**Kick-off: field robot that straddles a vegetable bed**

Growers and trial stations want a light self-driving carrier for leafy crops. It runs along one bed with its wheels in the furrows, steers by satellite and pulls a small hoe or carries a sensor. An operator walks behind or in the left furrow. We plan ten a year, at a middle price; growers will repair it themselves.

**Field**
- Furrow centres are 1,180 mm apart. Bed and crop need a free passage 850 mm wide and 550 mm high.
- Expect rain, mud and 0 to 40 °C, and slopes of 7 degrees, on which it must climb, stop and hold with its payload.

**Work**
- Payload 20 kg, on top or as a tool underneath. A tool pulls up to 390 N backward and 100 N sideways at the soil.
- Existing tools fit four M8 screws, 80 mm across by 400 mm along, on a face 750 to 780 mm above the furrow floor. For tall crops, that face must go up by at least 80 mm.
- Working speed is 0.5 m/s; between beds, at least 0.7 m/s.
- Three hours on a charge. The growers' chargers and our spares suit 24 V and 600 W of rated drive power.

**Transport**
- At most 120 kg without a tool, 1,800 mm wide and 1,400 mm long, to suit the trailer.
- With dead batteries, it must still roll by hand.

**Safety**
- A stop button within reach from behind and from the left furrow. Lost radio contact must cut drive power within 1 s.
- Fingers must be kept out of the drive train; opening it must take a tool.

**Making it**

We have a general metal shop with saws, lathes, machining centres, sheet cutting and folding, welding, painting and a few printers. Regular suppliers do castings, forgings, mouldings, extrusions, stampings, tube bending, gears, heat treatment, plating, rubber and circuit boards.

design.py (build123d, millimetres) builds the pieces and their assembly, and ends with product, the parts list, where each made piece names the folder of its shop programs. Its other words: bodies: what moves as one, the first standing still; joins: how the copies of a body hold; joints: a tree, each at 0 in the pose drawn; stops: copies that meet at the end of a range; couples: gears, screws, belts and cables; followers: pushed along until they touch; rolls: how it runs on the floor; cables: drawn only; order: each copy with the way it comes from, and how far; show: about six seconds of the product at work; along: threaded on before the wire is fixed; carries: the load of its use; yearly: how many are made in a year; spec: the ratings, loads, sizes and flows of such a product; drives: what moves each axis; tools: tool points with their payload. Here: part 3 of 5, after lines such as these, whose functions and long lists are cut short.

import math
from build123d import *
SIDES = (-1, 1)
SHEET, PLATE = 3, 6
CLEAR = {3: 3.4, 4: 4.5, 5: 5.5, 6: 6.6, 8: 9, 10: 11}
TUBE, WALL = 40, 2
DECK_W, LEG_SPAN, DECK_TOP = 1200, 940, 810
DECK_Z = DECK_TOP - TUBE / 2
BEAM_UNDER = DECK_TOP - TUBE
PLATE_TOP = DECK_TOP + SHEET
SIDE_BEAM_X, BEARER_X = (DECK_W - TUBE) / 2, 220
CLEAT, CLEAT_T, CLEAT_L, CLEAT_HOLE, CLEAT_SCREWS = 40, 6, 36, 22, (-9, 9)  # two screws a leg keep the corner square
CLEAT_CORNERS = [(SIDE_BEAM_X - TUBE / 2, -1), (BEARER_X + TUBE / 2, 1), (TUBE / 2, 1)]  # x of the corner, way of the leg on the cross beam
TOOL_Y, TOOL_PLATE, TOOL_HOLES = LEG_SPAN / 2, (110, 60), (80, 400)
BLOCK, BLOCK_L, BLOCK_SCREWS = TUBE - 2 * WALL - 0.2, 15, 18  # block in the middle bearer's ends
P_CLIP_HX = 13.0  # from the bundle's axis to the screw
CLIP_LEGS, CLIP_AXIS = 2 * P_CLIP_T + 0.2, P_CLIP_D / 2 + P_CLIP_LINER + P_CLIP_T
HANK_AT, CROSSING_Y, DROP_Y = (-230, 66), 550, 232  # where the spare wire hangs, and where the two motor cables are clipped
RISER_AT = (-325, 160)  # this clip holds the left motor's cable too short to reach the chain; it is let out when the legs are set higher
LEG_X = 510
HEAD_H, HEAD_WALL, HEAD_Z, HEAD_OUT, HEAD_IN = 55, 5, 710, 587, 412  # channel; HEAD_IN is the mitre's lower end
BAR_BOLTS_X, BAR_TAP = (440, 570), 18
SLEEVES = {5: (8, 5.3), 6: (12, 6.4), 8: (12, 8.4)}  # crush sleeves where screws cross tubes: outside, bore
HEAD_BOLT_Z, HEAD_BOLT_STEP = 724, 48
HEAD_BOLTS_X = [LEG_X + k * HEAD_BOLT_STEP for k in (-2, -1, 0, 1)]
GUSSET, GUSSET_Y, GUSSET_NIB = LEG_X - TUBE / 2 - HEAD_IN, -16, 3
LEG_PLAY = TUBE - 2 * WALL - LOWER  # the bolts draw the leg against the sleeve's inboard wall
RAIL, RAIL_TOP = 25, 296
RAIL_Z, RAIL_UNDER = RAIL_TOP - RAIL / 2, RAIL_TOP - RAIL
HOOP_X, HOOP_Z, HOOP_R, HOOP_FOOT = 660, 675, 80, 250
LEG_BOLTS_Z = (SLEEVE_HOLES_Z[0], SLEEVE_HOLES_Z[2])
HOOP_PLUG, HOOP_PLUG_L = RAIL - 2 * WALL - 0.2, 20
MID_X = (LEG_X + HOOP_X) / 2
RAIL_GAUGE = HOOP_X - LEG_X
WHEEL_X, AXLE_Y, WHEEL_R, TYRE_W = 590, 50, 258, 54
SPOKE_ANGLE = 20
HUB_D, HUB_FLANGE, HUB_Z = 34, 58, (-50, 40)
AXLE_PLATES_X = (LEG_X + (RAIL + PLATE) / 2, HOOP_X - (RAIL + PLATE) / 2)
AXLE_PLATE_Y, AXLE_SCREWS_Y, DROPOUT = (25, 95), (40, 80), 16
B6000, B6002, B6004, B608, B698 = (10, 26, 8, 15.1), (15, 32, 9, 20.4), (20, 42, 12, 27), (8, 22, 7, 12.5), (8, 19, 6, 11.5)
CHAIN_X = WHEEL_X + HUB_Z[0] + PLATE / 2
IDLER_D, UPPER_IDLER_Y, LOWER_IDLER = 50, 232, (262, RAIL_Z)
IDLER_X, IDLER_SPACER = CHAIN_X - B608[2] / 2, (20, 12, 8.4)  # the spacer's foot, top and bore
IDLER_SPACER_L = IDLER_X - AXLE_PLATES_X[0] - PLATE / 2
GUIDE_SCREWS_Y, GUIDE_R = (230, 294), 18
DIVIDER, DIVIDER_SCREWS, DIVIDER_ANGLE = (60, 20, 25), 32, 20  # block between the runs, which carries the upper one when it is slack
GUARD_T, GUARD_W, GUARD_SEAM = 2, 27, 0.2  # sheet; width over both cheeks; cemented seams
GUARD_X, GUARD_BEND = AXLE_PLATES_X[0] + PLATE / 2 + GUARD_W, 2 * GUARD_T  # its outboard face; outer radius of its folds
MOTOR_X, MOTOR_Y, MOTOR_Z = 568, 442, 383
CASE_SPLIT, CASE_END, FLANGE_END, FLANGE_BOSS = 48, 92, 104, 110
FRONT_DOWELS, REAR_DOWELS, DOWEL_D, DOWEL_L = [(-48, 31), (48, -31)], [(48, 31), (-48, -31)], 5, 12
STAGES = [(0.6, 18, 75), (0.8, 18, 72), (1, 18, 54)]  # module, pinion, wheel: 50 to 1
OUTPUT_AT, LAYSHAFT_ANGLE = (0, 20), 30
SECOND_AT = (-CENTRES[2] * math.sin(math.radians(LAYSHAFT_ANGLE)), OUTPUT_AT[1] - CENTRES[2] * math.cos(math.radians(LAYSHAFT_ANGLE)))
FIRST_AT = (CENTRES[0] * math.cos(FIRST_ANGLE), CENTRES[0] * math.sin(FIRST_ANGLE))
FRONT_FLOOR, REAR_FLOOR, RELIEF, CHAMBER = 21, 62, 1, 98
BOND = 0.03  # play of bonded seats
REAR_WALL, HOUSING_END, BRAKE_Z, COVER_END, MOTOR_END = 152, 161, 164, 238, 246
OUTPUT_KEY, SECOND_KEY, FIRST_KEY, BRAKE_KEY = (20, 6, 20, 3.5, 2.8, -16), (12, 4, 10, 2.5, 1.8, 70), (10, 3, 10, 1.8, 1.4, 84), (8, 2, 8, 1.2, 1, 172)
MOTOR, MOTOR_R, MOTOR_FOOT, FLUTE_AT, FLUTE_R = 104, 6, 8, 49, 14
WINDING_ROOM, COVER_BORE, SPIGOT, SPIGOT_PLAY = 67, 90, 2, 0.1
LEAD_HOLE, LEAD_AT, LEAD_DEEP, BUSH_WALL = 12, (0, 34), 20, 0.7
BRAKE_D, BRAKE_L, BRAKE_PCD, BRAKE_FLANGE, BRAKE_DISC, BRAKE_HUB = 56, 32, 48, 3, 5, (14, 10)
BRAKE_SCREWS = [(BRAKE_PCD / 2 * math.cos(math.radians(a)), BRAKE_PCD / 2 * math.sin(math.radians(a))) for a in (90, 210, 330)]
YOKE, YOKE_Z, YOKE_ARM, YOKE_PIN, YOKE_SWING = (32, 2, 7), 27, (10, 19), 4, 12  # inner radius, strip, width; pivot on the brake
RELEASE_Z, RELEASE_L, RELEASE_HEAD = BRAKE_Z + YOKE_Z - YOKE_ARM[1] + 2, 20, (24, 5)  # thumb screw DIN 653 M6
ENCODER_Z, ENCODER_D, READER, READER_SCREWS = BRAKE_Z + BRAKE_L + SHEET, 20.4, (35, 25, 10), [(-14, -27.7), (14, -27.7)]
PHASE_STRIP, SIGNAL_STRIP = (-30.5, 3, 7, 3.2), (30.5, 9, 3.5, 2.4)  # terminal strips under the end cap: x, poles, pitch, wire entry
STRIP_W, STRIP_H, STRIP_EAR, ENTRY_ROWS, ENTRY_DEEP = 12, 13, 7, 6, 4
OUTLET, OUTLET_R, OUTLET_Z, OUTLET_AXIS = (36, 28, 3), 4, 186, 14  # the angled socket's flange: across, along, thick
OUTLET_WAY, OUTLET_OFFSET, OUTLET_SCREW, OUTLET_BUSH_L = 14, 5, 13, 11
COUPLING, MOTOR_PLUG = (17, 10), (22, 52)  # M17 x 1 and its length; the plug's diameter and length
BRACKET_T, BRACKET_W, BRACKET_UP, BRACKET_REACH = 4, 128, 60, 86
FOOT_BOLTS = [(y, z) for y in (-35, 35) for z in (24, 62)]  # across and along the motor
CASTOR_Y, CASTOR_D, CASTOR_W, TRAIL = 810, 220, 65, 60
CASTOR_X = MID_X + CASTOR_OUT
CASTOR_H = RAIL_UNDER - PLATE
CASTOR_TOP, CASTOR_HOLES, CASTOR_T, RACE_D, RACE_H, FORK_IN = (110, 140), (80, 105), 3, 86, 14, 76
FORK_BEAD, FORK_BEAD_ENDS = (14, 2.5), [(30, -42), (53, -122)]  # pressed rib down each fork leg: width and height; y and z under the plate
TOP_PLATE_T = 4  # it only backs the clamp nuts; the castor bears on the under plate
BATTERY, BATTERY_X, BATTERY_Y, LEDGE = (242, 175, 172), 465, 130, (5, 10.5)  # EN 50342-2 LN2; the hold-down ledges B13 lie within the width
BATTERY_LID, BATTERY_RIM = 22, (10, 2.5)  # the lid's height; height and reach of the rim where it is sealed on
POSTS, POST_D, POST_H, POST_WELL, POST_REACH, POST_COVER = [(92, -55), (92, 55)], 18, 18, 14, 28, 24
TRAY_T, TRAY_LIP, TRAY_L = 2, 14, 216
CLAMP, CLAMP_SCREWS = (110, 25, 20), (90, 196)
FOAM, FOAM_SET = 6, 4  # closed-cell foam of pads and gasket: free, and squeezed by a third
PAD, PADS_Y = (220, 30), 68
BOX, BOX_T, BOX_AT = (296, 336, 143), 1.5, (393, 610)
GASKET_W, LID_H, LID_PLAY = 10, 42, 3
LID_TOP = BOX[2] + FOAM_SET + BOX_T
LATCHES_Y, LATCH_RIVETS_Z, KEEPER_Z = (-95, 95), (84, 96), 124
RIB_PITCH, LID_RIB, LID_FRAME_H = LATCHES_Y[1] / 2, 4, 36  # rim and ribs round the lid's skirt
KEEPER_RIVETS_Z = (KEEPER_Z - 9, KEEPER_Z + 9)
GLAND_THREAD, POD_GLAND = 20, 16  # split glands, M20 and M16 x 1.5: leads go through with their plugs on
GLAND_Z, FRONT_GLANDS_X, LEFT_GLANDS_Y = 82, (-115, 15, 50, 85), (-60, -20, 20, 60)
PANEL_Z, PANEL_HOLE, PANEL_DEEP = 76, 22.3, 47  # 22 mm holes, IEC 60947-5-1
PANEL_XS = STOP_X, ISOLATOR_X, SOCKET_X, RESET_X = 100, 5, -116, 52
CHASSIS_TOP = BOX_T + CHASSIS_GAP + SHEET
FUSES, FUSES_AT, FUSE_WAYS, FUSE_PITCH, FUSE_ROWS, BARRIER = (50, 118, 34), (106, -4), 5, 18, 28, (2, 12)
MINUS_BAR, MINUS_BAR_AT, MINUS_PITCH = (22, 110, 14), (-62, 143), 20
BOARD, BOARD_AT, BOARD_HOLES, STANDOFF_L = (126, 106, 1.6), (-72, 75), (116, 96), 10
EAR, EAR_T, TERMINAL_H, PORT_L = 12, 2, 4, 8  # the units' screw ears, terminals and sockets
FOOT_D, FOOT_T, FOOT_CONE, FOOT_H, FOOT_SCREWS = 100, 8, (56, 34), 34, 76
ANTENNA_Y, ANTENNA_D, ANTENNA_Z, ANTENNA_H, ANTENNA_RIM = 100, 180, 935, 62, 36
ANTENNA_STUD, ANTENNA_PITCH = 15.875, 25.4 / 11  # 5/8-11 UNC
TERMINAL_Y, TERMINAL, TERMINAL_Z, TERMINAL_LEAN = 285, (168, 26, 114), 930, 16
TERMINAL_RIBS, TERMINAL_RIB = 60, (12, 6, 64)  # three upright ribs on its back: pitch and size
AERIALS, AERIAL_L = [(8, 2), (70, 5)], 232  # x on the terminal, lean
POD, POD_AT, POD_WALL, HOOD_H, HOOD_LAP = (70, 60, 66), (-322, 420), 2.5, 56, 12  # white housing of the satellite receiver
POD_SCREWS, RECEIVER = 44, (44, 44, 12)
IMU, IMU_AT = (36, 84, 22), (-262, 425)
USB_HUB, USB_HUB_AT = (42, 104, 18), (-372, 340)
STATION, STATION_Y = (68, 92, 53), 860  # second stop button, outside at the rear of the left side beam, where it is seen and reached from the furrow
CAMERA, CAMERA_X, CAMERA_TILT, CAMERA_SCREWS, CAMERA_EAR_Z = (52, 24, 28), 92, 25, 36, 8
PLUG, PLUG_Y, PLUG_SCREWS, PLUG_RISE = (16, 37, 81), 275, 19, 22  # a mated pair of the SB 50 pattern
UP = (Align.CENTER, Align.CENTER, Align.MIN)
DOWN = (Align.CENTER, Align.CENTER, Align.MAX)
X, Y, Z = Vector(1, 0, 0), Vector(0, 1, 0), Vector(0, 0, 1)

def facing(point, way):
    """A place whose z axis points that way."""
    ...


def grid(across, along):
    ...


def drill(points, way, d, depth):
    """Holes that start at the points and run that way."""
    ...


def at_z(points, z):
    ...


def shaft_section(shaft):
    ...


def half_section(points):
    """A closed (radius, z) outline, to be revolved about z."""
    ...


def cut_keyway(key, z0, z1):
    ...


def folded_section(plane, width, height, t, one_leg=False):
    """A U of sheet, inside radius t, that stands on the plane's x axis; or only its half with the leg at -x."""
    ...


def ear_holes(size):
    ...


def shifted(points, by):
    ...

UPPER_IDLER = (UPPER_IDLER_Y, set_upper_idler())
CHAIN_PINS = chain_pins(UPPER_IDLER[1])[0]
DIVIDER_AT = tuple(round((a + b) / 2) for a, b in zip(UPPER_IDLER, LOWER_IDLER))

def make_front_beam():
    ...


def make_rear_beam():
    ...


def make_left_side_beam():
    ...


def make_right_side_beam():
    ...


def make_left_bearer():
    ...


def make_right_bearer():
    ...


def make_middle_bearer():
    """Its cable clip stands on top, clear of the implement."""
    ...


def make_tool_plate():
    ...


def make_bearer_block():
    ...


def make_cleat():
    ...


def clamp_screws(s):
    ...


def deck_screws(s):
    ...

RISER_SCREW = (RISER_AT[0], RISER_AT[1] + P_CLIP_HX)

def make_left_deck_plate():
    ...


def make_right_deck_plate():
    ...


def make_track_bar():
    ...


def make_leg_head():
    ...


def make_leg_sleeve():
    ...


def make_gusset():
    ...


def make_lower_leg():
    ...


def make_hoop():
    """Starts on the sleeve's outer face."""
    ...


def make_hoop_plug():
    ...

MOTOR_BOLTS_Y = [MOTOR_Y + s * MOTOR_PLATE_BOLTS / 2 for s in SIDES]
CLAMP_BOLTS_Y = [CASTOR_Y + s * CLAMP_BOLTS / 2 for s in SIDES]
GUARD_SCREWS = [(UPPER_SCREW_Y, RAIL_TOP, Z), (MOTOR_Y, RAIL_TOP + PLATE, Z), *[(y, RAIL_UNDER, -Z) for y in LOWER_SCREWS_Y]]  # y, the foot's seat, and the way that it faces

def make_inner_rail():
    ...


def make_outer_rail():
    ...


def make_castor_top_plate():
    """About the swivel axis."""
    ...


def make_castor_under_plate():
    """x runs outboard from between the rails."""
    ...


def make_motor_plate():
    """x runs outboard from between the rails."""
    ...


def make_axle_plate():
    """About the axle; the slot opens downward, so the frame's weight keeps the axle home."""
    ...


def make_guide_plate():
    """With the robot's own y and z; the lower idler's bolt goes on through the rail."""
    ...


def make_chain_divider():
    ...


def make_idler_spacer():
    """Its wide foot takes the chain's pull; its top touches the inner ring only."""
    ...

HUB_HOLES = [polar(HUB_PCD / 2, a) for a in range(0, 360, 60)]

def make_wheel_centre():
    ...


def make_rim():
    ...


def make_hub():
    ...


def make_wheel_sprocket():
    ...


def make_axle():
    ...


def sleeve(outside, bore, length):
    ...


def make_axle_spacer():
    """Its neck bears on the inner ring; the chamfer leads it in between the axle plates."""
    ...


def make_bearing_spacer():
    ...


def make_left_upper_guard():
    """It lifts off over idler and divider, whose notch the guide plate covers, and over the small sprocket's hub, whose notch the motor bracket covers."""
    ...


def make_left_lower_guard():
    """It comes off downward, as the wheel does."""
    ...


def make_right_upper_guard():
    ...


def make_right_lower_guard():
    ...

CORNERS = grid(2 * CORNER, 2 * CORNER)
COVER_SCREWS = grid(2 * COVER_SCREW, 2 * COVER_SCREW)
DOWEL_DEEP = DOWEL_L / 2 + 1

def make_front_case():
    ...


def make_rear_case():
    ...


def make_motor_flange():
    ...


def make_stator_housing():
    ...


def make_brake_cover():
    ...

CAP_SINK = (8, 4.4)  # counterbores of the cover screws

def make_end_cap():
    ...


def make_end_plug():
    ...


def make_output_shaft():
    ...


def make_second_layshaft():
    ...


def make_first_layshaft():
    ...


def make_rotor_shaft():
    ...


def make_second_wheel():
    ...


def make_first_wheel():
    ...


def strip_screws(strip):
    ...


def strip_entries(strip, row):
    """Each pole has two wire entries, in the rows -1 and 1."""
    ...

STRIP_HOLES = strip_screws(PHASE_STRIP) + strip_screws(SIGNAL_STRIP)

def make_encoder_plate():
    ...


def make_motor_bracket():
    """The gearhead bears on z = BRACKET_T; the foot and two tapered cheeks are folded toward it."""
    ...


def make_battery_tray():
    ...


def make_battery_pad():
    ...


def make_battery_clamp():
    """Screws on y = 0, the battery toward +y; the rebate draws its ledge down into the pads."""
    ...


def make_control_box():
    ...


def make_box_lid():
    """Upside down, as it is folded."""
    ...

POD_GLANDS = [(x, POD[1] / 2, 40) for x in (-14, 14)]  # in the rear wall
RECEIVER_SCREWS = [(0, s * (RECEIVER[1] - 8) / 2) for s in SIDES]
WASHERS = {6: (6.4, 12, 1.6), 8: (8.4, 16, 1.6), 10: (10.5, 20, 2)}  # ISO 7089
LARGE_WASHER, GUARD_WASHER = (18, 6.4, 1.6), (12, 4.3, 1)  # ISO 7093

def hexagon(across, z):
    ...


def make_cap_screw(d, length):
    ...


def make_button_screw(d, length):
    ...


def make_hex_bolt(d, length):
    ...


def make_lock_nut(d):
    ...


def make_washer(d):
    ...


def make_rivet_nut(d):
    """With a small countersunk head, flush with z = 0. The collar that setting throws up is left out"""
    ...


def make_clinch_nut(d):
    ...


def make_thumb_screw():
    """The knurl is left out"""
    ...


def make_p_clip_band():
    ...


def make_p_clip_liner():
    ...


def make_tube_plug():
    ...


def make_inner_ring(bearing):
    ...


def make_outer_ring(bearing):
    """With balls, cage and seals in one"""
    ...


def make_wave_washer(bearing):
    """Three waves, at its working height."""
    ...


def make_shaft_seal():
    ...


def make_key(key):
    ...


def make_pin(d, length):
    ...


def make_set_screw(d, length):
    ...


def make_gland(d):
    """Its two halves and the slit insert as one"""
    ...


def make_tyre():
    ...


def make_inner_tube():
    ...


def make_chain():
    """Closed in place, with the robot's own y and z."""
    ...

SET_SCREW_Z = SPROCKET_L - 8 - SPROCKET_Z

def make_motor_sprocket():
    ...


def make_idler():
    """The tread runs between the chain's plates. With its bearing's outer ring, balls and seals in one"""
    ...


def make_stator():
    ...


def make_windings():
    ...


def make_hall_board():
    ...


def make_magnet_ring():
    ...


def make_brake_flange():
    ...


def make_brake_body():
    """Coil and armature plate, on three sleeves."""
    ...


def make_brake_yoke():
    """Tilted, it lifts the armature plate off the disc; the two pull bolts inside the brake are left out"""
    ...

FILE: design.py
def make_brake_disc():
    with BuildPart() as disc:
        with Locations((0, 0, BRAKE_FLANGE + 0.08)):
            Cylinder(BRAKE_PCD / 2 - 4, BRAKE_DISC, align=UP)
            Cylinder(BRAKE_HUB[0] / 2, BRAKE_HUB[1], align=UP)
        drill([(0, 0, 0)], Z, BRAKE_KEY[0], BRAKE_L)
        cut_keyway(BRAKE_KEY, 0, BRAKE_L)
    return disc.part


def make_encoder_ring():
    with BuildPart() as ring:
        revolve(shaft_section((0, [(ENCODER_D, READER[2]), (15, 18)])), Axis.Z)
        drill([(0, 0, 0)], Z, BRAKE_KEY[0], 18)
        drill([(0, 0, 14)], X, 3, ENCODER_D)
    return ring.part


def make_encoder_reader():
    with BuildPart() as reader:
        with Locations((0, -ENCODER_D / 2 - 0.5, 0)):
            Box(*READER, align=(Align.CENTER, Align.MAX, Align.MIN))
        fillet(reader.edges().filter_by(Axis.Z), 1.5)
        drill(at_z(READER_SCREWS, 0), Z, CLEAR[3], READER[2])
        drill(at_z(READER_SCREWS, READER[2]), -Z, 5.8, 3.2)
    return reader.part


def make_terminal_strip(strip):
    """With the motor's own x and y."""
    x, poles, pitch, entry = strip
    with BuildPart() as block:
        with Locations((x, 0)):
            Box(STRIP_W, poles * pitch + 2 * STRIP_EAR, STRIP_H, align=UP)
        drill(at_z(strip_screws(strip), 0), Z, CLEAR[3], STRIP_H)
        drill(at_z(strip_entries(strip, -1) + strip_entries(strip, 1), STRIP_H), -Z, entry, ENTRY_DEEP)
    return block.part


def make_motor_socket():
    """Its flange stands on z = 0, and its leads go straight down; the plug comes from -y."""
    w, l, t = OUTLET
    body = COUPLING[0] + 1
    with BuildPart() as socket:
        with BuildSketch():
            RectangleRounded(w, l, OUTLET_R)
        extrude(amount=t)
        Box(body, l, OUTLET_AXIS, align=UP)
        with Locations(facing((0, l / 2, OUTLET_AXIS), -Y)):
            Cylinder(body / 2, l, align=UP)
            Cylinder(COUPLING[0] / 2, l + COUPLING[1], align=UP)
        drill([(0, OUTLET_OFFSET, 0)], Z, OUTLET_WAY, OUTLET_AXIS)
        drill([(s * OUTLET_SCREW, OUTLET_OFFSET, 0) for s in SIDES], Z, CLEAR[4], t)
    return socket.part


def make_motor_plug():
    """From the socket's shoulder at z = 0; coupling nut, grip and cable clamp as one"""
    d, length = MOTOR_PLUG
    with BuildPart() as plug:
        revolve(shaft_section((1, [(d, 17), (d - 3, length - 10), (d - 6, length)])), Axis.Z)
        drill([(0, 0, 0)], Z, *COUPLING)
    return plug.part


CASTOR_AXLE = (0, TRAIL, CASTOR_D / 2 - CASTOR_H)
FORK_TOP = -CASTOR_T - RACE_H


def make_castor_plate():
    with BuildPart() as plate:
        with BuildSketch():
            RectangleRounded(*CASTOR_TOP, 10)
            with GridLocations(*CASTOR_HOLES, 2, 2):
                Circle(CLEAR[10] / 2, mode=Mode.SUBTRACT)
        extrude(amount=-CASTOR_T)
        race, under = FORK_TOP + RACE_H / 2 + 0.1, FORK_TOP - CASTOR_T - 0.1
        revolve(half_section([(0, -CASTOR_T), (0.36 * RACE_D, -CASTOR_T), (0.46 * RACE_D, race), (7, race), (7, under), (20, under), (17, under - 4), (0, under - 4)]), Axis.Z)
    return plate.part


def make_castor_fork():
    with BuildPart() as fork:
        extrude(folded_section(Plane((0, 0, FORK_TOP), x_dir=X, z_dir=Y), FORK_IN + 2 * CASTOR_T, CASTOR_H, CASTOR_T), CASTOR_D, both=True)
        with BuildSketch(Plane.YZ) as side:
            Polygon((-RACE_D / 2 - 2, FORK_TOP + 1), (-RACE_D / 2 - 2, FORK_TOP - 16), (8, FORK_TOP - 48), (TRAIL - 12, CASTOR_AXLE[2] - 16), (TRAIL + 18, CASTOR_AXLE[2] - 16),
                    (TRAIL + 8, FORK_TOP - 50), (RACE_D / 2 + 2, FORK_TOP + 1), align=None)
            fillet(side.vertices().sort_by(Axis.Y)[:5], 11)
        extrude(amount=CASTOR_D, both=True, mode=Mode.INTERSECT)
        for s in SIDES:
            with BuildSketch(Plane.YZ.offset(s * (FORK_IN / 2 + CASTOR_T))):
                SlotCenterPoint((Vector(FORK_BEAD_ENDS[0]) + Vector(FORK_BEAD_ENDS[1])) / 2, FORK_BEAD_ENDS[1], FORK_BEAD[0])
            extrude(amount=s * FORK_BEAD[1], taper=45)
        with Locations((0, 0, FORK_TOP)):
            Cone(FORK_IN / 2 - CASTOR_T, 0.46 * RACE_D, RACE_H / 2, align=UP)
        drill([(0, 0, 0)], -Z, 14.2, RACE_D / 2)
        with Locations(facing(CASTOR_AXLE, X)):
            Cylinder(6, FORK_IN + 2 * CASTOR_T + 20)
        for s in SIDES:
            extrude(facing(Vector(CASTOR_AXLE) + s * (FORK_IN / 2 + CASTOR_T) * X, s * X) * hexagon(18, 0), 8)
    return fork.part


def make_castor_wheel():
    """About its axle, z."""
    r, half = CASTOR_D / 2, CASTOR_W / 2
    with BuildPart() as wheel:
        with BuildSketch(Plane.XZ):
            with Locations((r - 30, 0)):
                RectangleRounded(60, CASTOR_W, 26)
            with Locations(*[(r, z) for z in (-5, 5)]):
                Rectangle(5, 3, mode=Mode.SUBTRACT)
            hub = [(6.1, FORK_IN / 2 - 0.2), (16, FORK_IN / 2 - 0.2), (18, 8), (44, 8), (50, half - 8), (60, half - 8)]
            Polygon(*[(a, -z) for a, z in hub], *reversed(hub), align=None)
        revolve(axis=Axis.Z)
    return wheel.part


def make_battery():
    w, l, h = BATTERY
    with BuildPart() as battery:
        with BuildSketch():
            RectangleRounded(w - 4, l - 2 * LEDGE[0], 5)
        extrude(amount=h - BATTERY_LID)
        with BuildSketch(Plane.XY.offset(h - BATTERY_LID)):  # rim
            RectangleRounded(w, l, 6)
        extrude(amount=BATTERY_RIM[0])
        with BuildSketch(Plane.XY.offset(h)):  # lid
            RectangleRounded(w - 2 * BATTERY_RIM[1], l - 2 * BATTERY_RIM[1], 5)
        extrude(amount=-BATTERY_LID)
        chamfer(battery.edges().group_by(Axis.Z)[-1], 2)
        Box(w - 20, l, LEDGE[1], align=UP)
        with BuildSketch(Plane.XY.offset(h)):  # vent cover
            with Locations((-24, -10)):
                RectangleRounded(130, 110, 8)
        extrude(amount=8, taper=20)
        with Locations(*[(s * (w / 2 - 1), y, 3) for s in SIDES for y in (-60, 0, 60)]):  # ribs on the ends
            Box(2, 6, h - BATTERY_LID - 3, align=UP)
        with Locations(*at_z(POSTS, h)):  # posts, EN 50342-2
            Cylinder(POST_D / 2, POST_H, align=UP)
    return battery.part


def make_post_clamp(fused=False):
    with BuildPart() as clamp:
        Cylinder(POST_D / 2 + 5, POST_WELL, align=UP)
        Box(POST_REACH, 14, POST_WELL - 2, align=(Align.MIN, Align.CENTER, Align.MIN))
        if fused:
            with BuildSketch():  # the cover over post and fuses
                Circle(POST_D / 2 + 6)
                Rectangle(POST_REACH, 24, align=(Align.MIN, Align.CENTER))
            extrude(amount=POST_COVER)
            chamfer(clamp.edges().group_by(Axis.Z)[-1], 2)
        else:
            extrude(Pos(POST_REACH - 7, 0) * hexagon(10, POST_WELL - 2), 6)
        drill([(0, 0, 0)], Z, POST_D, POST_H + 1)
    return clamp.part


def terminal_points(size, count):
    """A front and a rear row on a unit's top."""
    w, l, h = size
    return [[((k - (count - 1) / 2) * (w - 12) / count, s * (l / 2 - EAR - 8), h) for k in range(count)] for s in SIDES]


def port_points(size, count):
    """Sockets along a unit's +x side."""
    w, l, h = size
    return [(w / 2, (k - (count - 1) / 2) * (l - 2 * EAR) / count, h / 2) for k in range(count)]


def eared_unit(size, terminals=0, fins=0, ports=0):
    """A closed unit with a screw ear at each end."""
    w, l, h = size
    with BuildPart() as unit:
        with BuildSketch():
            RectangleRounded(w, l - 2 * EAR, 3)
        extrude(amount=h)
        chamfer(unit.edges().group_by(Axis.Z)[-1], 1.5)
        Box(min(w - 8, 40), l, EAR_T, align=UP)
        drill(at_z(ear_holes(size), 0), Z, CLEAR[4], EAR_T)
        if terminals:
            with Locations(*sum(terminal_points(size, terminals), [])):
                Cylinder(3, TERMINAL_H, align=UP)
        if ports:
            with Locations(*[facing(p, X) for p in port_points(size, ports)]):
                Cylinder(4.5, PORT_L, align=UP)
        if fins:
            with Locations((0, 0, h)):
                with GridLocations((w - 12) / fins, 0, fins, 1):
                    Box(4, l - 2 * EAR - 36, 8, align=DOWN, mode=Mode.SUBTRACT)
    return unit.part


FUSE_STUDS = [[(s * FUSE_ROWS / 2, (k - (FUSE_WAYS - 1) / 2) * FUSE_PITCH, FUSES[2]) for k in range(FUSE_WAYS)] for s in SIDES]
MINUS_STUDS = [(0, (k - 1.5) * MINUS_PITCH, MINUS_BAR[2]) for k in range(4)]


def make_fuse_block():
    """Barriers part its ways, and leave each a bay for a 12 mm ring lug."""
    with BuildPart() as block:
        add(eared_unit(FUSES))
        with Locations(*sum(FUSE_STUDS, [])):
            Cylinder(3, TERMINAL_H, align=UP)
        with Locations((0, 0, FUSES[2])):
            with GridLocations(0, FUSE_PITCH, 1, FUSE_WAYS - 1):
                Box(FUSES[0] - 4, *BARRIER, align=UP)
    return block.part


def make_minus_bar():
    with BuildPart() as bar:
        add(eared_unit(MINUS_BAR))
        with Locations(*MINUS_STUDS):
            Cylinder(3, TERMINAL_H, align=UP)
    return bar.part


PANEL_HEADS = {"stop": [(14.7, 11), (11, 11), (11, 20), (20, 20), (20, 32), (16, 37), (0, 39)], "switch": [(14.7, 8), (0, 8)], "socket": [(14.7, 4), (12, 4), (12, 16), (0, 16)],
               "reset": [(14.7, 7), (11, 7), (11, 10), (0, 10)]}


def make_panel_head(kind):
    """Stands on the panel at z = 0, its M22 barrel through it. The contact block is drawn round"""
    with BuildPart() as head:
        revolve(half_section([(0, -PANEL_DEEP), (10, -PANEL_DEEP), (10, -14), (11, -14), (11, 0), (14.7, 0), *PANEL_HEADS[kind]]), Axis.Z)
        if kind == "switch":
            Box(9, 28, 26, align=UP)
    return head.part


def make_stop_station():
    with BuildPart() as station:
        add(eared_unit(STATION, ports=1))
        drill([(0, 0, STATION[2])], -Z, 22, 18)
    return station.part


def make_stop_head():
    with BuildPart() as head:
        revolve(half_section([(0, -14), (11, -14), (11, 0), (14.7, 0), *PANEL_HEADS["stop"]]), Axis.Z)
    return head.part


def make_latch():
    """Shut; on the box's wall at x = 0, with the box's own z. The bail lies over the keeper's hook."""
    z0, z1 = LATCH_RIVETS_Z
    with BuildPart() as latch:
        with Locations((0, 0, z0 - 8)):
            Box(1.5, 22, z1 - z0 + 14, align=(Align.MIN, Align.CENTER, Align.MIN))
        with Locations(*[(0, s * 10, z0 - 8) for s in SIDES]):  # the lever's cheeks
            Box(9, 2, z1 - z0 + 14, align=(Align.MIN, Align.CENTER, Align.MIN))
        with Locations((7, 0, z0 - 20)):  # thumb piece
            Box(2, 22, 14, align=(Align.MIN, Align.CENTER, Align.MIN))
        with BuildSketch(Plane.YZ.offset(BOX_T + LID_PLAY + 2)):
            with Locations((0, (z1 + KEEPER_Z) / 2)):
                RectangleRounded(26, KEEPER_Z - z1 + 4, 4)
                RectangleRounded(22 - 0.2, KEEPER_Z - z1, 2, mode=Mode.SUBTRACT)
            with Locations((0, z1)):
                Rectangle(18, 10, mode=Mode.SUBTRACT)
        extrude(amount=2)
        drill([(0, 0, z) for z in LATCH_RIVETS_Z], X, 3.1, 2)
    return latch.part


def make_keeper():
    skirt = BOX_T + LID_PLAY
    with BuildPart() as keeper:
        with Locations((skirt, 0, KEEPER_Z)):
            Box(1.5, 18, 26, align=(Align.MIN, Align.CENTER, Align.CENTER))
            Box(6, 14, 4, align=(Align.MIN, Align.CENTER, Align.MAX))
        drill([(skirt, 0, z) for z in KEEPER_RIVETS_Z], X, 3.1, 2)
    return keeper.part


ANTENNA_SOCKET = (36, 0, 4)


def make_antenna_base():
    with BuildPart() as base:
        revolve(half_section([(0, 20), (ANTENNA_STUD / 2, 20), (ANTENNA_STUD / 2, 0), (20, 0), (21, 12), (50, 18), (ANTENNA_D / 2 - 4, ANTENNA_RIM - 6), (ANTENNA_D / 2 - 2, ANTENNA_RIM), (0, ANTENNA_RIM)]), Axis.Z)
        with Locations(ANTENNA_SOCKET):  # TNC
            Cylinder(5, 14, align=UP)
    return base.part


def make_radome():
    r = ANTENNA_D / 2
    with BuildPart() as dome:
        with BuildSketch(Plane.XZ):
            with BuildLine():
                Polyline((0, ANTENNA_H), (0, ANTENNA_RIM), (r, ANTENNA_RIM), (r, ANTENNA_RIM + 3))
                TangentArc((0, ANTENNA_H), (r, ANTENNA_RIM + 3), tangent=(1, 0))
            make_face()
        revolve(axis=Axis.Z)
    return dome.part


TERMINAL_TILT, TERMINAL_SOCKET = Pos(0, 0, 14) * Rot(TERMINAL_LEAN, 0, 0), (58, 0, -PORT_L)
AERIAL_SOCKETS = [TERMINAL_TILT * Pos(x, -TERMINAL[1] / 2, 16) * Rot(90, 0, 0) for x, _ in AERIALS]


def make_terminal():
    """Its screen faces the rear, where the operator walks."""
    w, t, h = TERMINAL
    with BuildPart() as terminal:
        with Locations(TERMINAL_TILT):
            Box(w, t, h, align=UP)
        fillet(terminal.edges().filter_by(lambda edge: abs(edge.length - t) < 0.01), 8)
        with Locations(TERMINAL_TILT):
            with Locations((0, t / 2, h / 2)):
                Box(w - 20, 2, h - 22, mode=Mode.SUBTRACT)
            with Locations((0, -t / 2, h - 22)):  # rib across the back
                Box(w - 36, 8, 12)
                with GridLocations(TERMINAL_RIBS, 0, 3, 1):
                    Box(*TERMINAL_RIB, align=DOWN)
            with Locations(TERMINAL_SOCKET):
                Cylinder(5, PORT_L, align=UP)
        Cylinder(12, 22, align=UP)
        drill([(0, 0, 0)], Z, 8, 16)
        with Locations(*AERIAL_SOCKETS):
            Cylinder(3.2, 12, align=UP)
    return terminal.part


AERIAL_KNEE = 40


def make_aerial():
    """Plugs on along z; the rod stands along y, bent back at its knuckle."""
    with BuildPart() as aerial:
        Cylinder(6, AERIAL_KNEE + 6, align=UP)
        with Locations(Pos(0, 0, AERIAL_KNEE) * Rot(-90 - TERMINAL_LEAN, 0, 0)):
            Cone(5.8, 5.5, 70, align=UP)
            with Locations((0, 0, 70)):
                Cone(5.5, 3.5, AERIAL_L - 70, align=UP)
        drill([(0, 0, 0)], Z, 6.4, 12)
    return aerial.part


def make_receiver():
    with BuildPart() as receiver:
        Box(RECEIVER[0] - 14, RECEIVER[1], BOARD[2], align=UP)
        Box(RECEIVER[0] - 18, RECEIVER[1] - 18, RECEIVER[2], align=UP)
        drill(at_z(RECEIVER_SCREWS, 0), Z, 3.2, BOARD[2])
    return receiver.part


CAMERA_VIEW = Pos(0, -CAMERA[1] / 2 - 6, 3 - CAMERA[2]) * Rot(CAMERA_TILT, 0, 0)


def make_camera():
    """On the beam's face at y = 0, looking down the row."""
    w, l, h = CAMERA
    with BuildPart() as camera:
        with Locations(CAMERA_VIEW):
            Box(w, l, h)
        fillet(camera.edges(), 2)
        with Locations((0, 0, 6)):
            Box(w - 4, EAR_T, h + 4, align=(Align.CENTER, Align.MAX, Align.MAX))
        with Locations((0, 0, -h + 10)):
            Box(20, 12, 10, align=(Align.CENTER, Align.MAX, Align.MAX))
        with Locations(CAMERA_VIEW * Pos(0, -l / 2, 0) * Rot(90, 0, 0)):
            Cylinder(7, 3, align=UP)
        drill([(s * CAMERA_SCREWS / 2, 0, 0) for s in SIDES], -Y, CLEAR[5], EAR_T)
    return camera.part


def make_battery_plug():
    """Two mated halves, on the beam's face at x = 0."""
    t, w, h = PLUG
    with BuildPart() as plug:
        with Locations((0, 0, PLUG_RISE)):
            Box(t, w, h, align=(Align.MIN, Align.CENTER, Align.MAX))
        chamfer(plug.edges().filter_by(Axis.Z), 2)
        with Locations((t, 0, PLUG_RISE - h / 2)):
            Box(2, w, 1.5, mode=Mode.SUBTRACT)
        drill([(0, s * PLUG_SCREWS / 2, 0) for s in SIDES], X, 3.7, t)
    return plug.part


# ---------------------------------------------------------------- where things stand; left comes before right, front before rear
LEGS = [(s, y) for s in SIDES for y in (0, LEG_SPAN)]
BEAM_FACES = [(TUBE / 2, 1), (LEG_SPAN - TUBE / 2, -1)]  # y of the cross beams' inner faces, and the way inward
CLEATS = [(s * x, y, s * way, inward) for y, inward in BEAM_FACES for s in SIDES for x, way in CLEAT_CORNERS]
CLEAT_FIXINGS = [((x + way * CLEAT_HOLE, y, DECK_Z + z), inward * Y) for x, y, way, inward in CLEATS for z in CLEAT_SCREWS]
CLEAT_FIXINGS += [((x, y + inward * CLEAT_HOLE, DECK_Z + z), way * X) for x, y, way, inward in CLEATS for z in CLEAT_SCREWS]
CLIP_SEATS = [((*HANK_AT, BEAM_UNDER), Y, -Z), ((-BEARER_X, CROSSING_Y, BEAM_UNDER), Y, -Z), ((0, CROSSING_Y, DECK_TOP), Y, Z), ((DECK_W / 2, DROP_Y, DECK_Z), -Y, X)]
CLIPS = [Plane(at, x_dir=legs, z_dir=way).location for at, legs, way in CLIP_SEATS]
RISER_CLIP = Plane((*RISER_AT, DECK_TOP), x_dir=Y, z_dir=-Z).location
FOOT_SEATS = [(0, ANTENNA_Y, DECK_TOP), (BEARER_X, TERMINAL_Y, PLATE_TOP)]
TRAY_Z = PLATE_TOP + TRAY_T
BATTERY_Z = TRAY_Z + FOAM_SET
POST_TOP = BATTERY_Z + BATTERY[2]
POST_CLAMPS = [((s * BATTERY_X + x, BATTERY_Y + y, POST_TOP), turn) for s, turns in zip(SIDES, ((0, 0), (180, 0))) for (x, y), turn in zip(POSTS, turns)]
IN_BOX = Pos(*BOX_AT, PLATE_TOP)
GLANDS = [((x, -BOX[1] / 2, GLAND_Z), -Y) for x in FRONT_GLANDS_X] + [((-BOX[0] / 2, y, GLAND_Z), -X) for y in LEFT_GLANDS_Y]
LATCHES = [IN_BOX * Pos(s * BOX[0] / 2, y) * Rot(0, 0, 90 - 90 * s) for s in SIDES for y in LATCHES_Y]
ON_STAND = Pos(BEARER_X, TERMINAL_Y, TERMINAL_Z)
ON_ANTENNA = Pos(0, ANTENNA_Y, ANTENNA_Z) * Rot(0, 0, 60)
ON_IMU, ON_HUB = (Pos(*at, PLATE_TOP) * Rot(0, 0, turn) for at, turn in ((IMU_AT, 0), (USB_HUB_AT, -90)))
ON_STATION = Plane((-DECK_W / 2, STATION_Y, DECK_Z), x_dir=-Z, z_dir=-X).location
ON_FUSES, ON_MINUS_BAR = IN_BOX * Pos(*FUSES_AT, CHASSIS_TOP), IN_BOX * Pos(*MINUS_BAR_AT, CHASSIS_TOP) * Rot(0, 0, -90)
ON_BEAM = Pos(CAMERA_X, -TUBE / 2, DECK_Z + CAMERA_EAR_Z)
LAYSHAFT_BEARINGS = [(SECOND_AT, CASE_END), (FIRST_AT, REAR_FLOOR - B698[2]), (FIRST_AT, CASE_END)]
CASTOR_TURNS = {-1: -30, 1: 20}


def on_leg(s, y):
    return Pos(s * LEG_X, y) * Rot(0, 0, 90 - 90 * s)


def outboard(s, x, y, z):
    """z points outboard and y up."""
    return Plane((s * x, y, z), x_dir=s * Y, z_dir=s * X).location


def upright(x, y=0, z=0):
    """For a plate that is drawn in the robot's y and z, with its middle at x."""
    return Plane((x - PLATE / 2, y, z), x_dir=Y, z_dir=X).location


def on_wheel(s):
    return outboard(s, WHEEL_X, AXLE_Y, WHEEL_R) * Rot(0, 0, 90 + s * (90 - SPOKE_ANGLE))


def on_motor(s):
    return outboard(s, MOTOR_X, MOTOR_Y, MOTOR_Z)


def on_outlet(s):
    return on_motor(s) * Pos(0, MOTOR / 2, OUTLET_Z) * Rot(-90, 0, 0) * Rot(0, 0, 180)


def on_castor(s):
    return Pos(s * CASTOR_X, CASTOR_Y, CASTOR_H)


def on_fork(s):
    return on_castor(s) * Rot(0, 0, CASTOR_TURNS[s])


def on_divider(s):
    return outboard(s, AXLE_PLATES_X[0] + PLATE / 2, *DIVIDER_AT) * Rot(0, 0, s * DIVIDER_ANGLE)


def on_guard(s):
    return Plane((s * GUARD_X, 0, 0), x_dir=-s * Y, z_dir=-s * X).location


def on_skirt(way, across):
    return IN_BOX * Plane(way * across / 2 + Z * (LID_TOP - LID_H + LID_FRAME_H / 2), x_dir=Z.cross(way), z_dir=way).location


def gear_places(s):
    """Output, second and first layshaft and rotor, each turned so that its teeth mesh."""
    centre = (MOTOR_Y, MOTOR_Z + OUTPUT_AT[1])
    y, z = max(CHAIN_PINS)
    angle = math.degrees(math.atan2(z - centre[1], s * (y - centre[0])))
    axes, places = [OUTPUT_AT, SECOND_AT, FIRST_AT, (0, 0)], []
    for at, to, (_, pinion, wheel) in zip(axes, axes[1:], reversed(STAGES)):
        places.append(on_motor(s) * Pos(at) * Rot(0, 0, angle))
        toward = math.degrees(math.atan2(to[1] - at[1], to[0] - at[0]))
        angle = toward + 180 + (toward - angle) * wheel / pinion + 180 / pinion
    return places + [on_motor(s) * Rot(0, 0, angle)]


OUTPUTS, SECONDS, FIRSTS, ROTORS = zip(*[gear_places(s) for s in SIDES])
WHEELS, MOTORS = [on_wheel(s) for s in SIDES], [on_motor(s) for s in SIDES]
IDLERS = [outboard(s, IDLER_X, *at) for s in SIDES for at in (UPPER_IDLER, LOWER_IDLER)]
OUTLETS, DIVIDERS = [on_outlet(s) for s in SIDES], [on_divider(s) for s in SIDES]
RELEASE_TRAVEL = RELEASE_L + YOKE[0] + YOKE[1] - MOTOR / 2


def copies(piece, places):
    return [place * piece for place in places]


def within(frames, points, way=Z):
    """The same points in each frame, z pointing that way."""
    return [frame * (Pos(p) if way == Z else facing(p, way)) for frame in frames for p in points]


def standing(points, z, way=Z):
    return [facing((x, y, z), way) for x, y in points]


if __name__ == "__main__":
    rivet_nut5, rivet_nut6, screw5, gland = make_rivet_nut(5), make_rivet_nut(6), make_button_screw(5, 16), make_gland(GLAND_THREAD)
    nut6, nut8, nut10, washer8 = make_lock_nut(6), make_lock_nut(8), make_lock_nut(10), make_washer(8)
    bar_bolts = [(s * x, y) for s, y in LEGS for x in BAR_BOLTS_X]
    head_bolts = [(s * x, y) for s, y in LEGS for x in HEAD_BOLTS_X]
    rail_xs = (LEG_X, HOOP_X)
    motor_bolts = [(s * x, y) for s in SIDES for x in rail_xs for y in MOTOR_BOLTS_Y]
    clamp_bolts = [(s * x, y) for s in SIDES for x in rail_xs for y in CLAMP_BOLTS_Y]
    foot_bolts = [(s * (MOTOR_X + along), MOTOR_Y + across) for s in SIDES for across, along in FOOT_BOLTS]
    castor_bolts = [p for s in SIDES for p in shifted(grid(*CASTOR_HOLES), (s * CASTOR_X, CASTOR_Y))]
    camera_nuts = within([ON_BEAM], [(k * CAMERA_SCREWS / 2, 0, 0) for k in SIDES], -Y)
    plug_nuts = [facing((DECK_W / 2, PLUG_Y + k * PLUG_SCREWS / 2, DECK_Z), X) for k in SIDES]
    pod_glands = within([Pos(*POD_AT, PLATE_TOP)], POD_GLANDS, Y)
    pinion_bearings = within(MOTORS, [(*SECOND_AT, FRONT_FLOOR - B6000[2])])
    axle_ends = [(s, MID_X + k * (RAIL_GAUGE - RAIL) / 2, k) for s in SIDES for k in SIDES]
    rail_screws = [facing((s * (x + k * RAIL / 2), y, RAIL_Z), s * k * X) for s in SIDES for x, k, ys in ((LEG_X, -1, AXLE_SCREWS_Y + GUIDE_SCREWS_Y), (HOOP_X, 1, AXLE_SCREWS_Y)) for y in ys]
    idler_nuts = [idler * facing((0, 0, -IDLER_SPACER_L - PLATE - rail), -Z) for idler, rail in zip(IDLERS, (0, RAIL) * 2)]
    guard_seats = [facing((s * LEG_X, y, z), way) for s in SIDES for y, z, way in GUARD_SCREWS]
    station_nuts = within([ON_STATION], at_z(ear_holes(STATION), 0))
    rail_nuts = standing(motor_bolts, RAIL_UNDER, -Z)
    wheel_bearings = within(WHEELS, [(0, 0, HUB_Z[0]), (0, 0, HUB_Z[1] - B6000[2])])
    output_front, output_rear = (within(MOTORS, [(*OUTPUT_AT, z)]) for z in (FRONT_FLOOR - B6004[2], CASE_SPLIT))
    layshaft_bearings = within(MOTORS, [(*at, z) for at, z in LAYSHAFT_BEARINGS])
    rotor_front, rotor_rear = (within(MOTORS, [(0, 0, z)]) for z in (FLANGE_BOSS - B6002[2], REAR_WALL))
    brakes = within(MOTORS, [(0, 0, BRAKE_Z)])
    panel = [IN_BOX * facing((x, BOX[1] / 2, PANEL_Z), Y) for x in PANEL_XS]
    mast_screws = [(x, y + k * FOOT_SCREWS / 2, z) for x, y, z in FOOT_SEATS for k in SIDES]
    assembly = Compound(children=[
        Pos(0, 0, DECK_Z) * make_front_beam(),  # Front beam-1
        Pos(0, LEG_SPAN, DECK_Z) * make_rear_beam(),  # Rear beam-1
        Pos(-SIDE_BEAM_X, 0, DECK_Z) * make_left_side_beam(),  # Left side beam-1
        Pos(SIDE_BEAM_X, 0, DECK_Z) * make_right_side_beam(),  # Right side beam-1
        Pos(-BEARER_X, 0, DECK_Z) * make_left_bearer(),  # Left bearer-1
        Pos(BEARER_X, 0, DECK_Z) * make_right_bearer(),  # Right bearer-1
        Pos(0, 0, DECK_Z) * make_middle_bearer(),  # Middle bearer-1
        *copies(make_bearer_block(), [Plane((0, y, DECK_Z), x_dir=X, z_dir=-inward * Y).location for y, inward in BEAM_FACES]),  # Bearer block
        *copies(sleeve(*SLEEVES[5], TUBE - WALL), [facing((0, y, DECK_Z + k * BLOCK_SCREWS / 2), -inward * Y) for y, inward in BEAM_FACES for k in SIDES]),  # Bearer sleeve

        *copies(make_button_screw(5, 55), [facing((0, y - inward * TUBE, DECK_Z + k * BLOCK_SCREWS / 2), -inward * Y) for y, inward in BEAM_FACES for k in SIDES]),  # Bearer screw
        *copies(make_cleat(), [Plane((x, y, DECK_Z), x_dir=way * X, z_dir=way * inward * Z).location for x, y, way, inward in CLEATS]),  # Cleat
        *copies(rivet_nut6, [facing(p, way) for p, way in CLEAT_FIXINGS]),  # Cleat rivet nut
        *copies(make_cap_screw(6, 20), [facing(Vector(p) + way * CLEAT_T, way) for p, way in CLEAT_FIXINGS]),  # Cleat screw
        *copies(make_tube_plug(), [outboard(s, DECK_W / 2, y, DECK_Z) for s, y in LEGS]),  # Tube plug
        *copies(make_track_bar(), [on_leg(*leg) for leg in LEGS]),  # Track bar
        *copies(sleeve(*SLEEVES[8], TUBE - WALL), standing(bar_bolts, BEAM_UNDER + WALL) + [outboard(s, LEG_X - TUBE / 2 + WALL, y, HOOP_Z) for s, y in LEGS]),  # Crush sleeve
        *copies(washer8, standing(bar_bolts, DECK_TOP)),  # Track bar washer
        *copies(make_button_screw(8, 55), standing(bar_bolts, DECK_TOP + WASHERS[8][2])),  # Track bar screw
        Pos(0, 0, DECK_TOP) * make_left_deck_plate(),  # Left deck plate-1
        Pos(0, 0, DECK_TOP) * make_right_deck_plate(),  # Right deck plate-1
        *copies(rivet_nut5, standing(deck_screws(-1) + deck_screws(1), DECK_TOP)),  # Deck rivet nut
        *copies(screw5, standing(deck_screws(-1) + deck_screws(1), PLATE_TOP)),  # Deck screw
        *copies(rivet_nut5, within(CLIPS, [(P_CLIP_HX, 0, 0)])),  # Clip rivet nut
        *copies(make_p_clip_band(), [*CLIPS, RISER_CLIP]),  # P-clip band
        *copies(make_p_clip_liner(), [*CLIPS, RISER_CLIP]),  # P-clip liner
        *copies(screw5, within([*CLIPS, RISER_CLIP], [(P_CLIP_HX, 0, CLIP_LEGS)])),  # Clip screw
        Pos(*RISER_SCREW, PLATE_TOP) * make_lock_nut(5),  # Clip nut-1
        *copies(make_tool_plate(), [Pos(0, TOOL_Y + k * TOOL_HOLES[1] / 2, BEAM_UNDER - PLATE) for k in SIDES]),  # Tool plate
        *copies(make_leg_head(), [on_leg(*leg) for leg in LEGS]),  # Leg head
        *copies(make_leg_sleeve(), [on_leg(*leg) for leg in LEGS]),  # Leg sleeve
        *copies(make_gusset(), [Plane((s * (LEG_X - TUBE / 2), y + GUSSET_Y + s * SHEET / 2, HEAD_Z), x_dir=s * X, z_dir=-s * Y).location for s, y in LEGS]),  # Gusset
        *copies(make_cap_screw(6, 50), [facing((x, y - TUBE / 2, HEAD_BOLT_Z), -Y) for x, y in head_bolts]),  # Head bolt
        *copies(nut6, [facing((x, y + TUBE / 2, HEAD_BOLT_Z), Y) for x, y in head_bolts]),  # Head nut
        *copies(make_lower_leg(), [on_leg(*leg) * Pos(-LEG_PLAY / 2, 0) for leg in LEGS]),  # Lower leg
        *copies(sleeve(*SLEEVES[8], TUBE - WALL), [outboard(s, LEG_X - TUBE / 2 + 2 * WALL, y, z) for s, y in LEGS for z in LEG_BOLTS_Z]),  # Leg spacer
        *copies(make_button_screw(8, 55), [facing((s * (LEG_X - TUBE / 2), y, z), -s * X) for s, y in LEGS for z in LEG_BOLTS_Z]),  # Leg bolt
        *copies(nut8, [facing((s * (LEG_X + TUBE / 2 + WALL), y, z), s * X) for s, y in LEGS for z in LEG_BOLTS_Z]),  # Leg nut
        *copies(make_hoop(), [on_leg(*leg) * Pos(TUBE / 2, 0, HOOP_Z) for leg in LEGS]),  # Hoop
        *copies(make_hoop_plug(), [outboard(s, LEG_X + TUBE / 2 + HOOP_PLUG_L, y, HOOP_Z) for s, y in LEGS]),  # Hoop plug
        *copies(make_button_screw(8, 55), [facing((s * (LEG_X - TUBE / 2), y, HOOP_Z), -s * X) for s, y in LEGS]),  # Hoop screw
        *copies(make_inner_rail(), [Pos(s * LEG_X, 0, RAIL_Z) for s in SIDES]),  # Inner rail
        *copies(make_outer_rail(), [Pos(s * HOOP_X, 0, RAIL_Z) for s in SIDES]),  # Outer rail
        *copies(make_castor_top_plate(), [Pos(s * MID_X, CASTOR_Y, RAIL_TOP) for s in SIDES]),  # Castor top plate
        *copies(make_castor_under_plate(), [Pos(s * MID_X, CASTOR_Y, CASTOR_H) * Rot(0, 0, 90 - 90 * s) for s in SIDES]),  # Castor under plate
        *copies(make_hex_bolt(8, 65), standing(clamp_bolts, CASTOR_H, -Z)),  # Clamp bolt
        *copies(nut8, standing(clamp_bolts, RAIL_TOP + TOP_PLATE_T)),  # Clamp nut
        *copies(make_castor_plate(), [on_castor(s) for s in SIDES]),  # Castor plate
        *copies(make_castor_fork(), [on_fork(s) for s in SIDES]),  # Castor fork
        *copies(make_castor_wheel(), [on_fork(s) * facing(CASTOR_AXLE, X) for s in SIDES]),  # Castor wheel
        *copies(make_hex_bolt(10, 25), standing(castor_bolts, CASTOR_H - CASTOR_T, -Z)),  # Castor bolt
        *copies(nut10, standing(castor_bolts, RAIL_UNDER)),  # Castor nut
        *copies(make_axle_plate(), [upright(s * x, AXLE_Y, WHEEL_R) for s in SIDES for x in AXLE_PLATES_X]),  # Axle plate
        *copies(sleeve(*SLEEVES[6], RAIL), within(rail_screws + rail_nuts, [(0, 0, -RAIL)])),  # Rail sleeve
        *copies(make_washer(6), rail_screws + rail_nuts),  # Rail washer
        *copies(make_button_screw(6, 35), within(rail_screws, [(0, 0, WASHERS[6][2])])),  # Rail screw
        *copies(make_wheel_centre(), WHEELS),  # Wheel centre
        *copies(make_rim(), WHEELS),  # Rim
        *copies(make_tyre(), WHEELS),  # Tyre
        *copies(make_inner_tube(), WHEELS),  # Inner tube
        *copies(make_hub(), WHEELS),  # Hub
        *copies(make_wheel_sprocket(), within(WHEELS, [(0, 0, HUB_Z[0])])),  # Wheel sprocket
        *copies(make_cap_screw(5, 45), within(WHEELS, at_z(HUB_HOLES, HUB_Z[0]), -Z)),  # Sprocket screw
        *copies(make_inner_ring(B6000), wheel_bearings),  # Wheel bearing inner ring
        *copies(make_outer_ring(B6000), wheel_bearings),  # Wheel bearing outer ring
        *copies(make_bearing_spacer(), within(WHEELS, [(0, 0, HUB_Z[0] + B6000[2])])),  # Bearing spacer
        *copies(make_axle_spacer(), [wheel * end for wheel in WHEELS for end in (facing((0, 0, HUB_Z[0]), -Z), Pos(0, 0, HUB_Z[1]))]),  # Axle spacer
        *copies(make_axle(), [outboard(s, MID_X, AXLE_Y, WHEEL_R) for s in SIDES]),  # Axle
        *copies(make_washer(10), [facing((s * x, AXLE_Y, WHEEL_R), s * k * X) for s, x, k in axle_ends]),  # Axle washer
        *copies(nut10, [facing((s * (x + k * WASHERS[10][2]), AXLE_Y, WHEEL_R), s * k * X) for s, x, k in axle_ends]),  # Axle nut
        *copies(make_chain(), [upright(s * CHAIN_X + PLATE / 2) for s in SIDES]),  # Chain
        *copies(make_guide_plate(), [upright(s * AXLE_PLATES_X[0]) for s in SIDES]),  # Guide plate
        *copies(make_idler_spacer(), within(IDLERS, [(0, 0, -IDLER_SPACER_L)])),  # Idler spacer
        *copies(make_inner_ring(B608), IDLERS),  # Idler inner ring
        *copies(make_idler(), IDLERS),  # Idler roller
        *copies(sleeve(*SLEEVES[8], RAIL), within(idler_nuts[1::2], [(0, 0, -RAIL)])),  # Idler sleeve
        *copies(make_hex_bolt(8, 40), within(IDLERS[::2], [(0, 0, B608[2])])),  # Idler bolt
        *copies(make_hex_bolt(8, 65), within(IDLERS[1::2], [(0, 0, B608[2])])),  # Lower idler bolt
        *copies(washer8, idler_nuts),  # Idler washer
        *copies(nut8, within(idler_nuts, [(0, 0, WASHERS[8][2])])),  # Idler nut
        *copies(make_chain_divider(), DIVIDERS),  # Chain divider
        *copies(sleeve(*LARGE_WASHER), within(DIVIDERS, [(k * DIVIDER_SCREWS / 2, 0, DIVIDER[2]) for k in SIDES])),  # Divider washer
        *copies(make_button_screw(6, 35), within(DIVIDERS, [(k * DIVIDER_SCREWS / 2, 0, DIVIDER[2] + LARGE_WASHER[2]) for k in SIDES])),  # Divider screw
        on_guard(-1) * make_left_upper_guard(),  # Left upper chain guard-1
        on_guard(-1) * make_left_lower_guard(),  # Left lower chain guard-1
        on_guard(1) * make_right_upper_guard(),  # Right upper chain guard-1
        on_guard(1) * make_right_lower_guard(),  # Right lower chain guard-1
        *copies(make_rivet_nut(4), [facing(Vector(s * LEG_X, y, RAIL_Z) + way * RAIL / 2, way) for s in SIDES for y, _, way in GUARD_SCREWS]),  # Guard rivet nut
        *copies(sleeve(*GUARD_WASHER), within(guard_seats, [(0, 0, GUARD_T)])),  # Guard washer
        *copies(make_button_screw(4, 20), within(guard_seats, [(0, 0, GUARD_T + GUARD_WASHER[2])])),  # Guard screw
        *copies(make_motor_plate(), [Pos(s * MID_X, MOTOR_Y, RAIL_TOP) * Rot(0, 0, 90 - 90 * s) for s in SIDES]),  # Motor plate
        *copies(make_cap_screw(6, 45), standing(motor_bolts, RAIL_TOP + PLATE)),  # Motor plate bolt
        *copies(nut6, within(rail_nuts, [(0, 0, WASHERS[6][2])])),  # Motor plate nut
        *copies(make_motor_bracket(), within(MOTORS, [(0, 0, -BRACKET_T)])),  # Motor bracket
        *copies(make_hex_bolt(8, 25), standing(foot_bolts, RAIL_TOP + PLATE + BRACKET_T)),  # Bracket bolt
        *copies(washer8, standing(foot_bolts, RAIL_TOP, -Z)),  # Bracket washer
        *copies(nut8, standing(foot_bolts, RAIL_TOP - WASHERS[8][2], -Z)),  # Bracket nut
        *copies(make_cap_screw(8, 20), within(MOTORS, at_z(CORNERS, -BRACKET_T), -Z)),  # Gearhead screw
        *copies(make_front_case(), MOTORS),  # Front gear case
        *copies(make_rear_case(), MOTORS),  # Rear gear case
        *copies(make_motor_flange(), MOTORS),  # Motor flange
        *copies(make_pin(DOWEL_D, DOWEL_L), within(MOTORS, at_z(FRONT_DOWELS, CASE_SPLIT - DOWEL_DEEP) + at_z(REAR_DOWELS, CASE_END - DOWEL_DEEP))),  # Dowel
        *copies(make_shaft_seal(), within(MOTORS, [(*OUTPUT_AT, 0)])),  # Shaft seal
        *copies(make_inner_ring(B6004), output_front),  # Output front bearing inner ring
        *copies(make_outer_ring(B6004), output_front),  # Output front bearing outer ring
        *copies(make_inner_ring(B6002), output_rear),  # Output rear bearing inner ring
        *copies(make_outer_ring(B6002), output_rear),  # Output rear bearing outer ring
        *copies(make_inner_ring(B6000), pinion_bearings),  # Pinion bearing inner ring
        *copies(make_outer_ring(B6000), pinion_bearings),  # Pinion bearing outer ring
        *copies(make_inner_ring(B698), layshaft_bearings),  # Layshaft bearing inner ring
        *copies(make_outer_ring(B698), layshaft_bearings),  # Layshaft bearing outer ring
        *copies(make_inner_ring(B6002), rotor_front),  # Rotor front bearing inner ring
        *copies(make_outer_ring(B6002), rotor_front),  # Rotor front bearing outer ring
        *copies(make_inner_ring(B6000), rotor_rear),  # Rotor rear bearing inner ring
        *copies(make_outer_ring(B6000), rotor_rear),  # Rotor rear bearing outer ring
        *copies(make_wave_washer(B6002), within(output_rear, [(0, 0, B6002[2])])),  # Output wave washer
        *copies(make_wave_washer(B698), within(MOTORS, at_z((SECOND_AT, FIRST_AT), CASE_END + B698[2]))),  # Layshaft wave washer
        *copies(make_wave_washer(B6000), within(rotor_rear, [(0, 0, B6000[2])])),  # Rotor wave washer
        *copies(make_output_shaft(), OUTPUTS),  # Output gear shaft
        *copies(make_key(OUTPUT_KEY), OUTPUTS),  # Output key
        *copies(make_motor_sprocket(), OUTPUTS),  # Motor sprocket
        *copies(make_set_screw(6, 10), within(OUTPUTS, [(OUTPUT_KEY[0] / 2 - OUTPUT_KEY[3] + OUTPUT_KEY[1] + 10, 0, SET_SCREW_Z)], X)),  # Sprocket set screw
        *copies(make_second_layshaft(), SECONDS),  # Second pinion shaft
        *copies(make_key(SECOND_KEY), SECONDS),  # Second key
        *copies(make_second_wheel(), SECONDS),  # Second gear
        *copies(make_first_layshaft(), FIRSTS),  # First pinion shaft
        *copies(make_key(FIRST_KEY), FIRSTS),  # First key
        *copies(make_first_wheel(), FIRSTS),  # First gear
        *copies(make_rotor_shaft(), ROTORS),  # Rotor shaft
        *copies(make_magnet_ring(), ROTORS),  # Rotor
        *copies(make_stator(), MOTORS),  # Stator
        *copies(make_windings(), MOTORS),  # Stator windings
        *copies(make_hall_board(), MOTORS),  # Hall board
        *copies(make_stator_housing(), MOTORS),  # Stator housing
        *copies(make_cap_screw(6, 75), within(MOTORS, at_z(CORNERS, FLANGE_END + MOTOR_FOOT))),  # Case screw
        *copies(make_key(BRAKE_KEY), ROTORS),  # Brake key
        *copies(make_brake_flange(), brakes),  # Brake flange
        *copies(make_brake_disc(), within(ROTORS, [(0, 0, BRAKE_Z)])),  # Brake disc
        *copies(make_brake_body(), brakes),  # Brake body
        *copies(make_brake_yoke(), brakes),  # Brake yoke
        *copies(make_thumb_screw(), within(MOTORS, [(0, -MOTOR / 2 - RELEASE_TRAVEL, RELEASE_Z)], -Y)),  # Release screw
        *copies(make_encoder_plate(), within(MOTORS, [(0, 0, ENCODER_Z - SHEET)])),  # Encoder plate
        *copies(make_cap_screw(3, 45), within(MOTORS, at_z(BRAKE_SCREWS, ENCODER_Z))),  # Brake screw
        *copies(make_encoder_ring(), within(ROTORS, [(0, 0, ENCODER_Z)])),  # Encoder ring
        *copies(make_set_screw(3, 4), within(ROTORS, [(BRAKE_KEY[0] / 2 + 4, 0, ENCODER_Z + 14)], X)),  # Encoder set screw
        *copies(make_encoder_reader(), within(MOTORS, [(0, 0, ENCODER_Z)])),  # Encoder reader
        *copies(make_cap_screw(3, 10), within(MOTORS, at_z(READER_SCREWS, ENCODER_Z + READER[2] - 3.2))),  # Reader screw
        *copies(make_terminal_strip(PHASE_STRIP), within(MOTORS, [(0, 0, ENCODER_Z)])),  # Phase terminal strip
        *copies(make_terminal_strip(SIGNAL_STRIP), within(MOTORS, [(0, 0, ENCODER_Z)])),  # Signal terminal strip
        *copies(make_button_screw(3, 16), within(MOTORS, at_z(STRIP_HOLES, ENCODER_Z + STRIP_H))),  # Strip screw
        *copies(sleeve(LEAD_HOLE - BOND, LEAD_HOLE - 2 * BUSH_WALL, BRAKE_Z - REAR_WALL), within(MOTORS, [(*LEAD_AT, REAR_WALL)])),  # Lead bush
        *copies(make_brake_cover(), MOTORS),  # Brake cover
        *copies(sleeve(OUTLET_WAY - BOND, OUTLET_WAY - 2 * BUSH_WALL, OUTLET_BUSH_L), within(MOTORS, [(0, COVER_BORE / 2, OUTLET_Z + OUTLET_OFFSET)], Y)),  # Outlet bush
        *copies(make_end_cap(), MOTORS),  # End cap
        *copies(make_end_plug(), within(MOTORS, [(0, 0, MOTOR_END)])),  # End plug
        *copies(make_cap_screw(4, 90), within(MOTORS, at_z(COVER_SCREWS, MOTOR_END - CAP_SINK[1]))),  # Cover screw
        *copies(make_motor_socket(), OUTLETS),  # Motor socket
        *copies(make_button_screw(4, 12), within(OUTLETS, [(k * OUTLET_SCREW, OUTLET_OFFSET, OUTLET[2]) for k in SIDES])),  # Outlet screw
        *copies(make_motor_plug(), within(OUTLETS, [(0, -OUTLET[1] / 2, OUTLET_AXIS)], -Y)),  # Motor plug
        *copies(make_battery_tray(), [Pos(s * BATTERY_X, BATTERY_Y, PLATE_TOP) for s in SIDES]),  # Battery tray
        *copies(make_battery_pad(), [Pos(s * BATTERY_X, BATTERY_Y + k * PADS_Y, TRAY_Z) for s in SIDES for k in SIDES]),  # Battery pad
        *copies(make_battery(), [Pos(s * BATTERY_X, BATTERY_Y, BATTERY_Z) for s in SIDES]),  # Battery
        *copies(make_battery_clamp(), [Pos(s * BATTERY_X, BATTERY_Y + k * CLAMP_SCREWS[1] / 2, TRAY_Z) * Rot(0, 0, 90 + 90 * k) for s in SIDES for k in SIDES]),  # Battery clamp
        *copies(make_button_screw(6, 30), standing(clamp_screws(-1) + clamp_screws(1), TRAY_Z + CLAMP[2])),  # Battery clamp screw
        *copies(make_clinch_nut(6), standing(clamp_screws(-1) + clamp_screws(1), DECK_TOP, -Z)),  # Battery clamp nut
        *copies(make_post_clamp(), [Pos(p) * Rot(0, 0, turn) for p, turn in POST_CLAMPS[::2]]),  # Minus clamp
        *copies(make_post_clamp(fused=True), [Pos(p) * Rot(0, 0, turn) for p, turn in POST_CLAMPS[1::2]]),  # Fused plus clamp
        Pos(DECK_W / 2, PLUG_Y, DECK_Z) * make_battery_plug(),  # Battery plug-1
        *copies(make_rivet_nut(3), plug_nuts),  # Plug rivet nut
        *copies(make_cap_screw(3, 25), within(plug_nuts, [(0, 0, PLUG[0])])),  # Plug screw
        IN_BOX * make_control_box(),  # Control box-1
        IN_BOX * Pos(0, 0, LID_TOP) * Rot(180, 0, 0) * make_box_lid(),  # Box lid-1
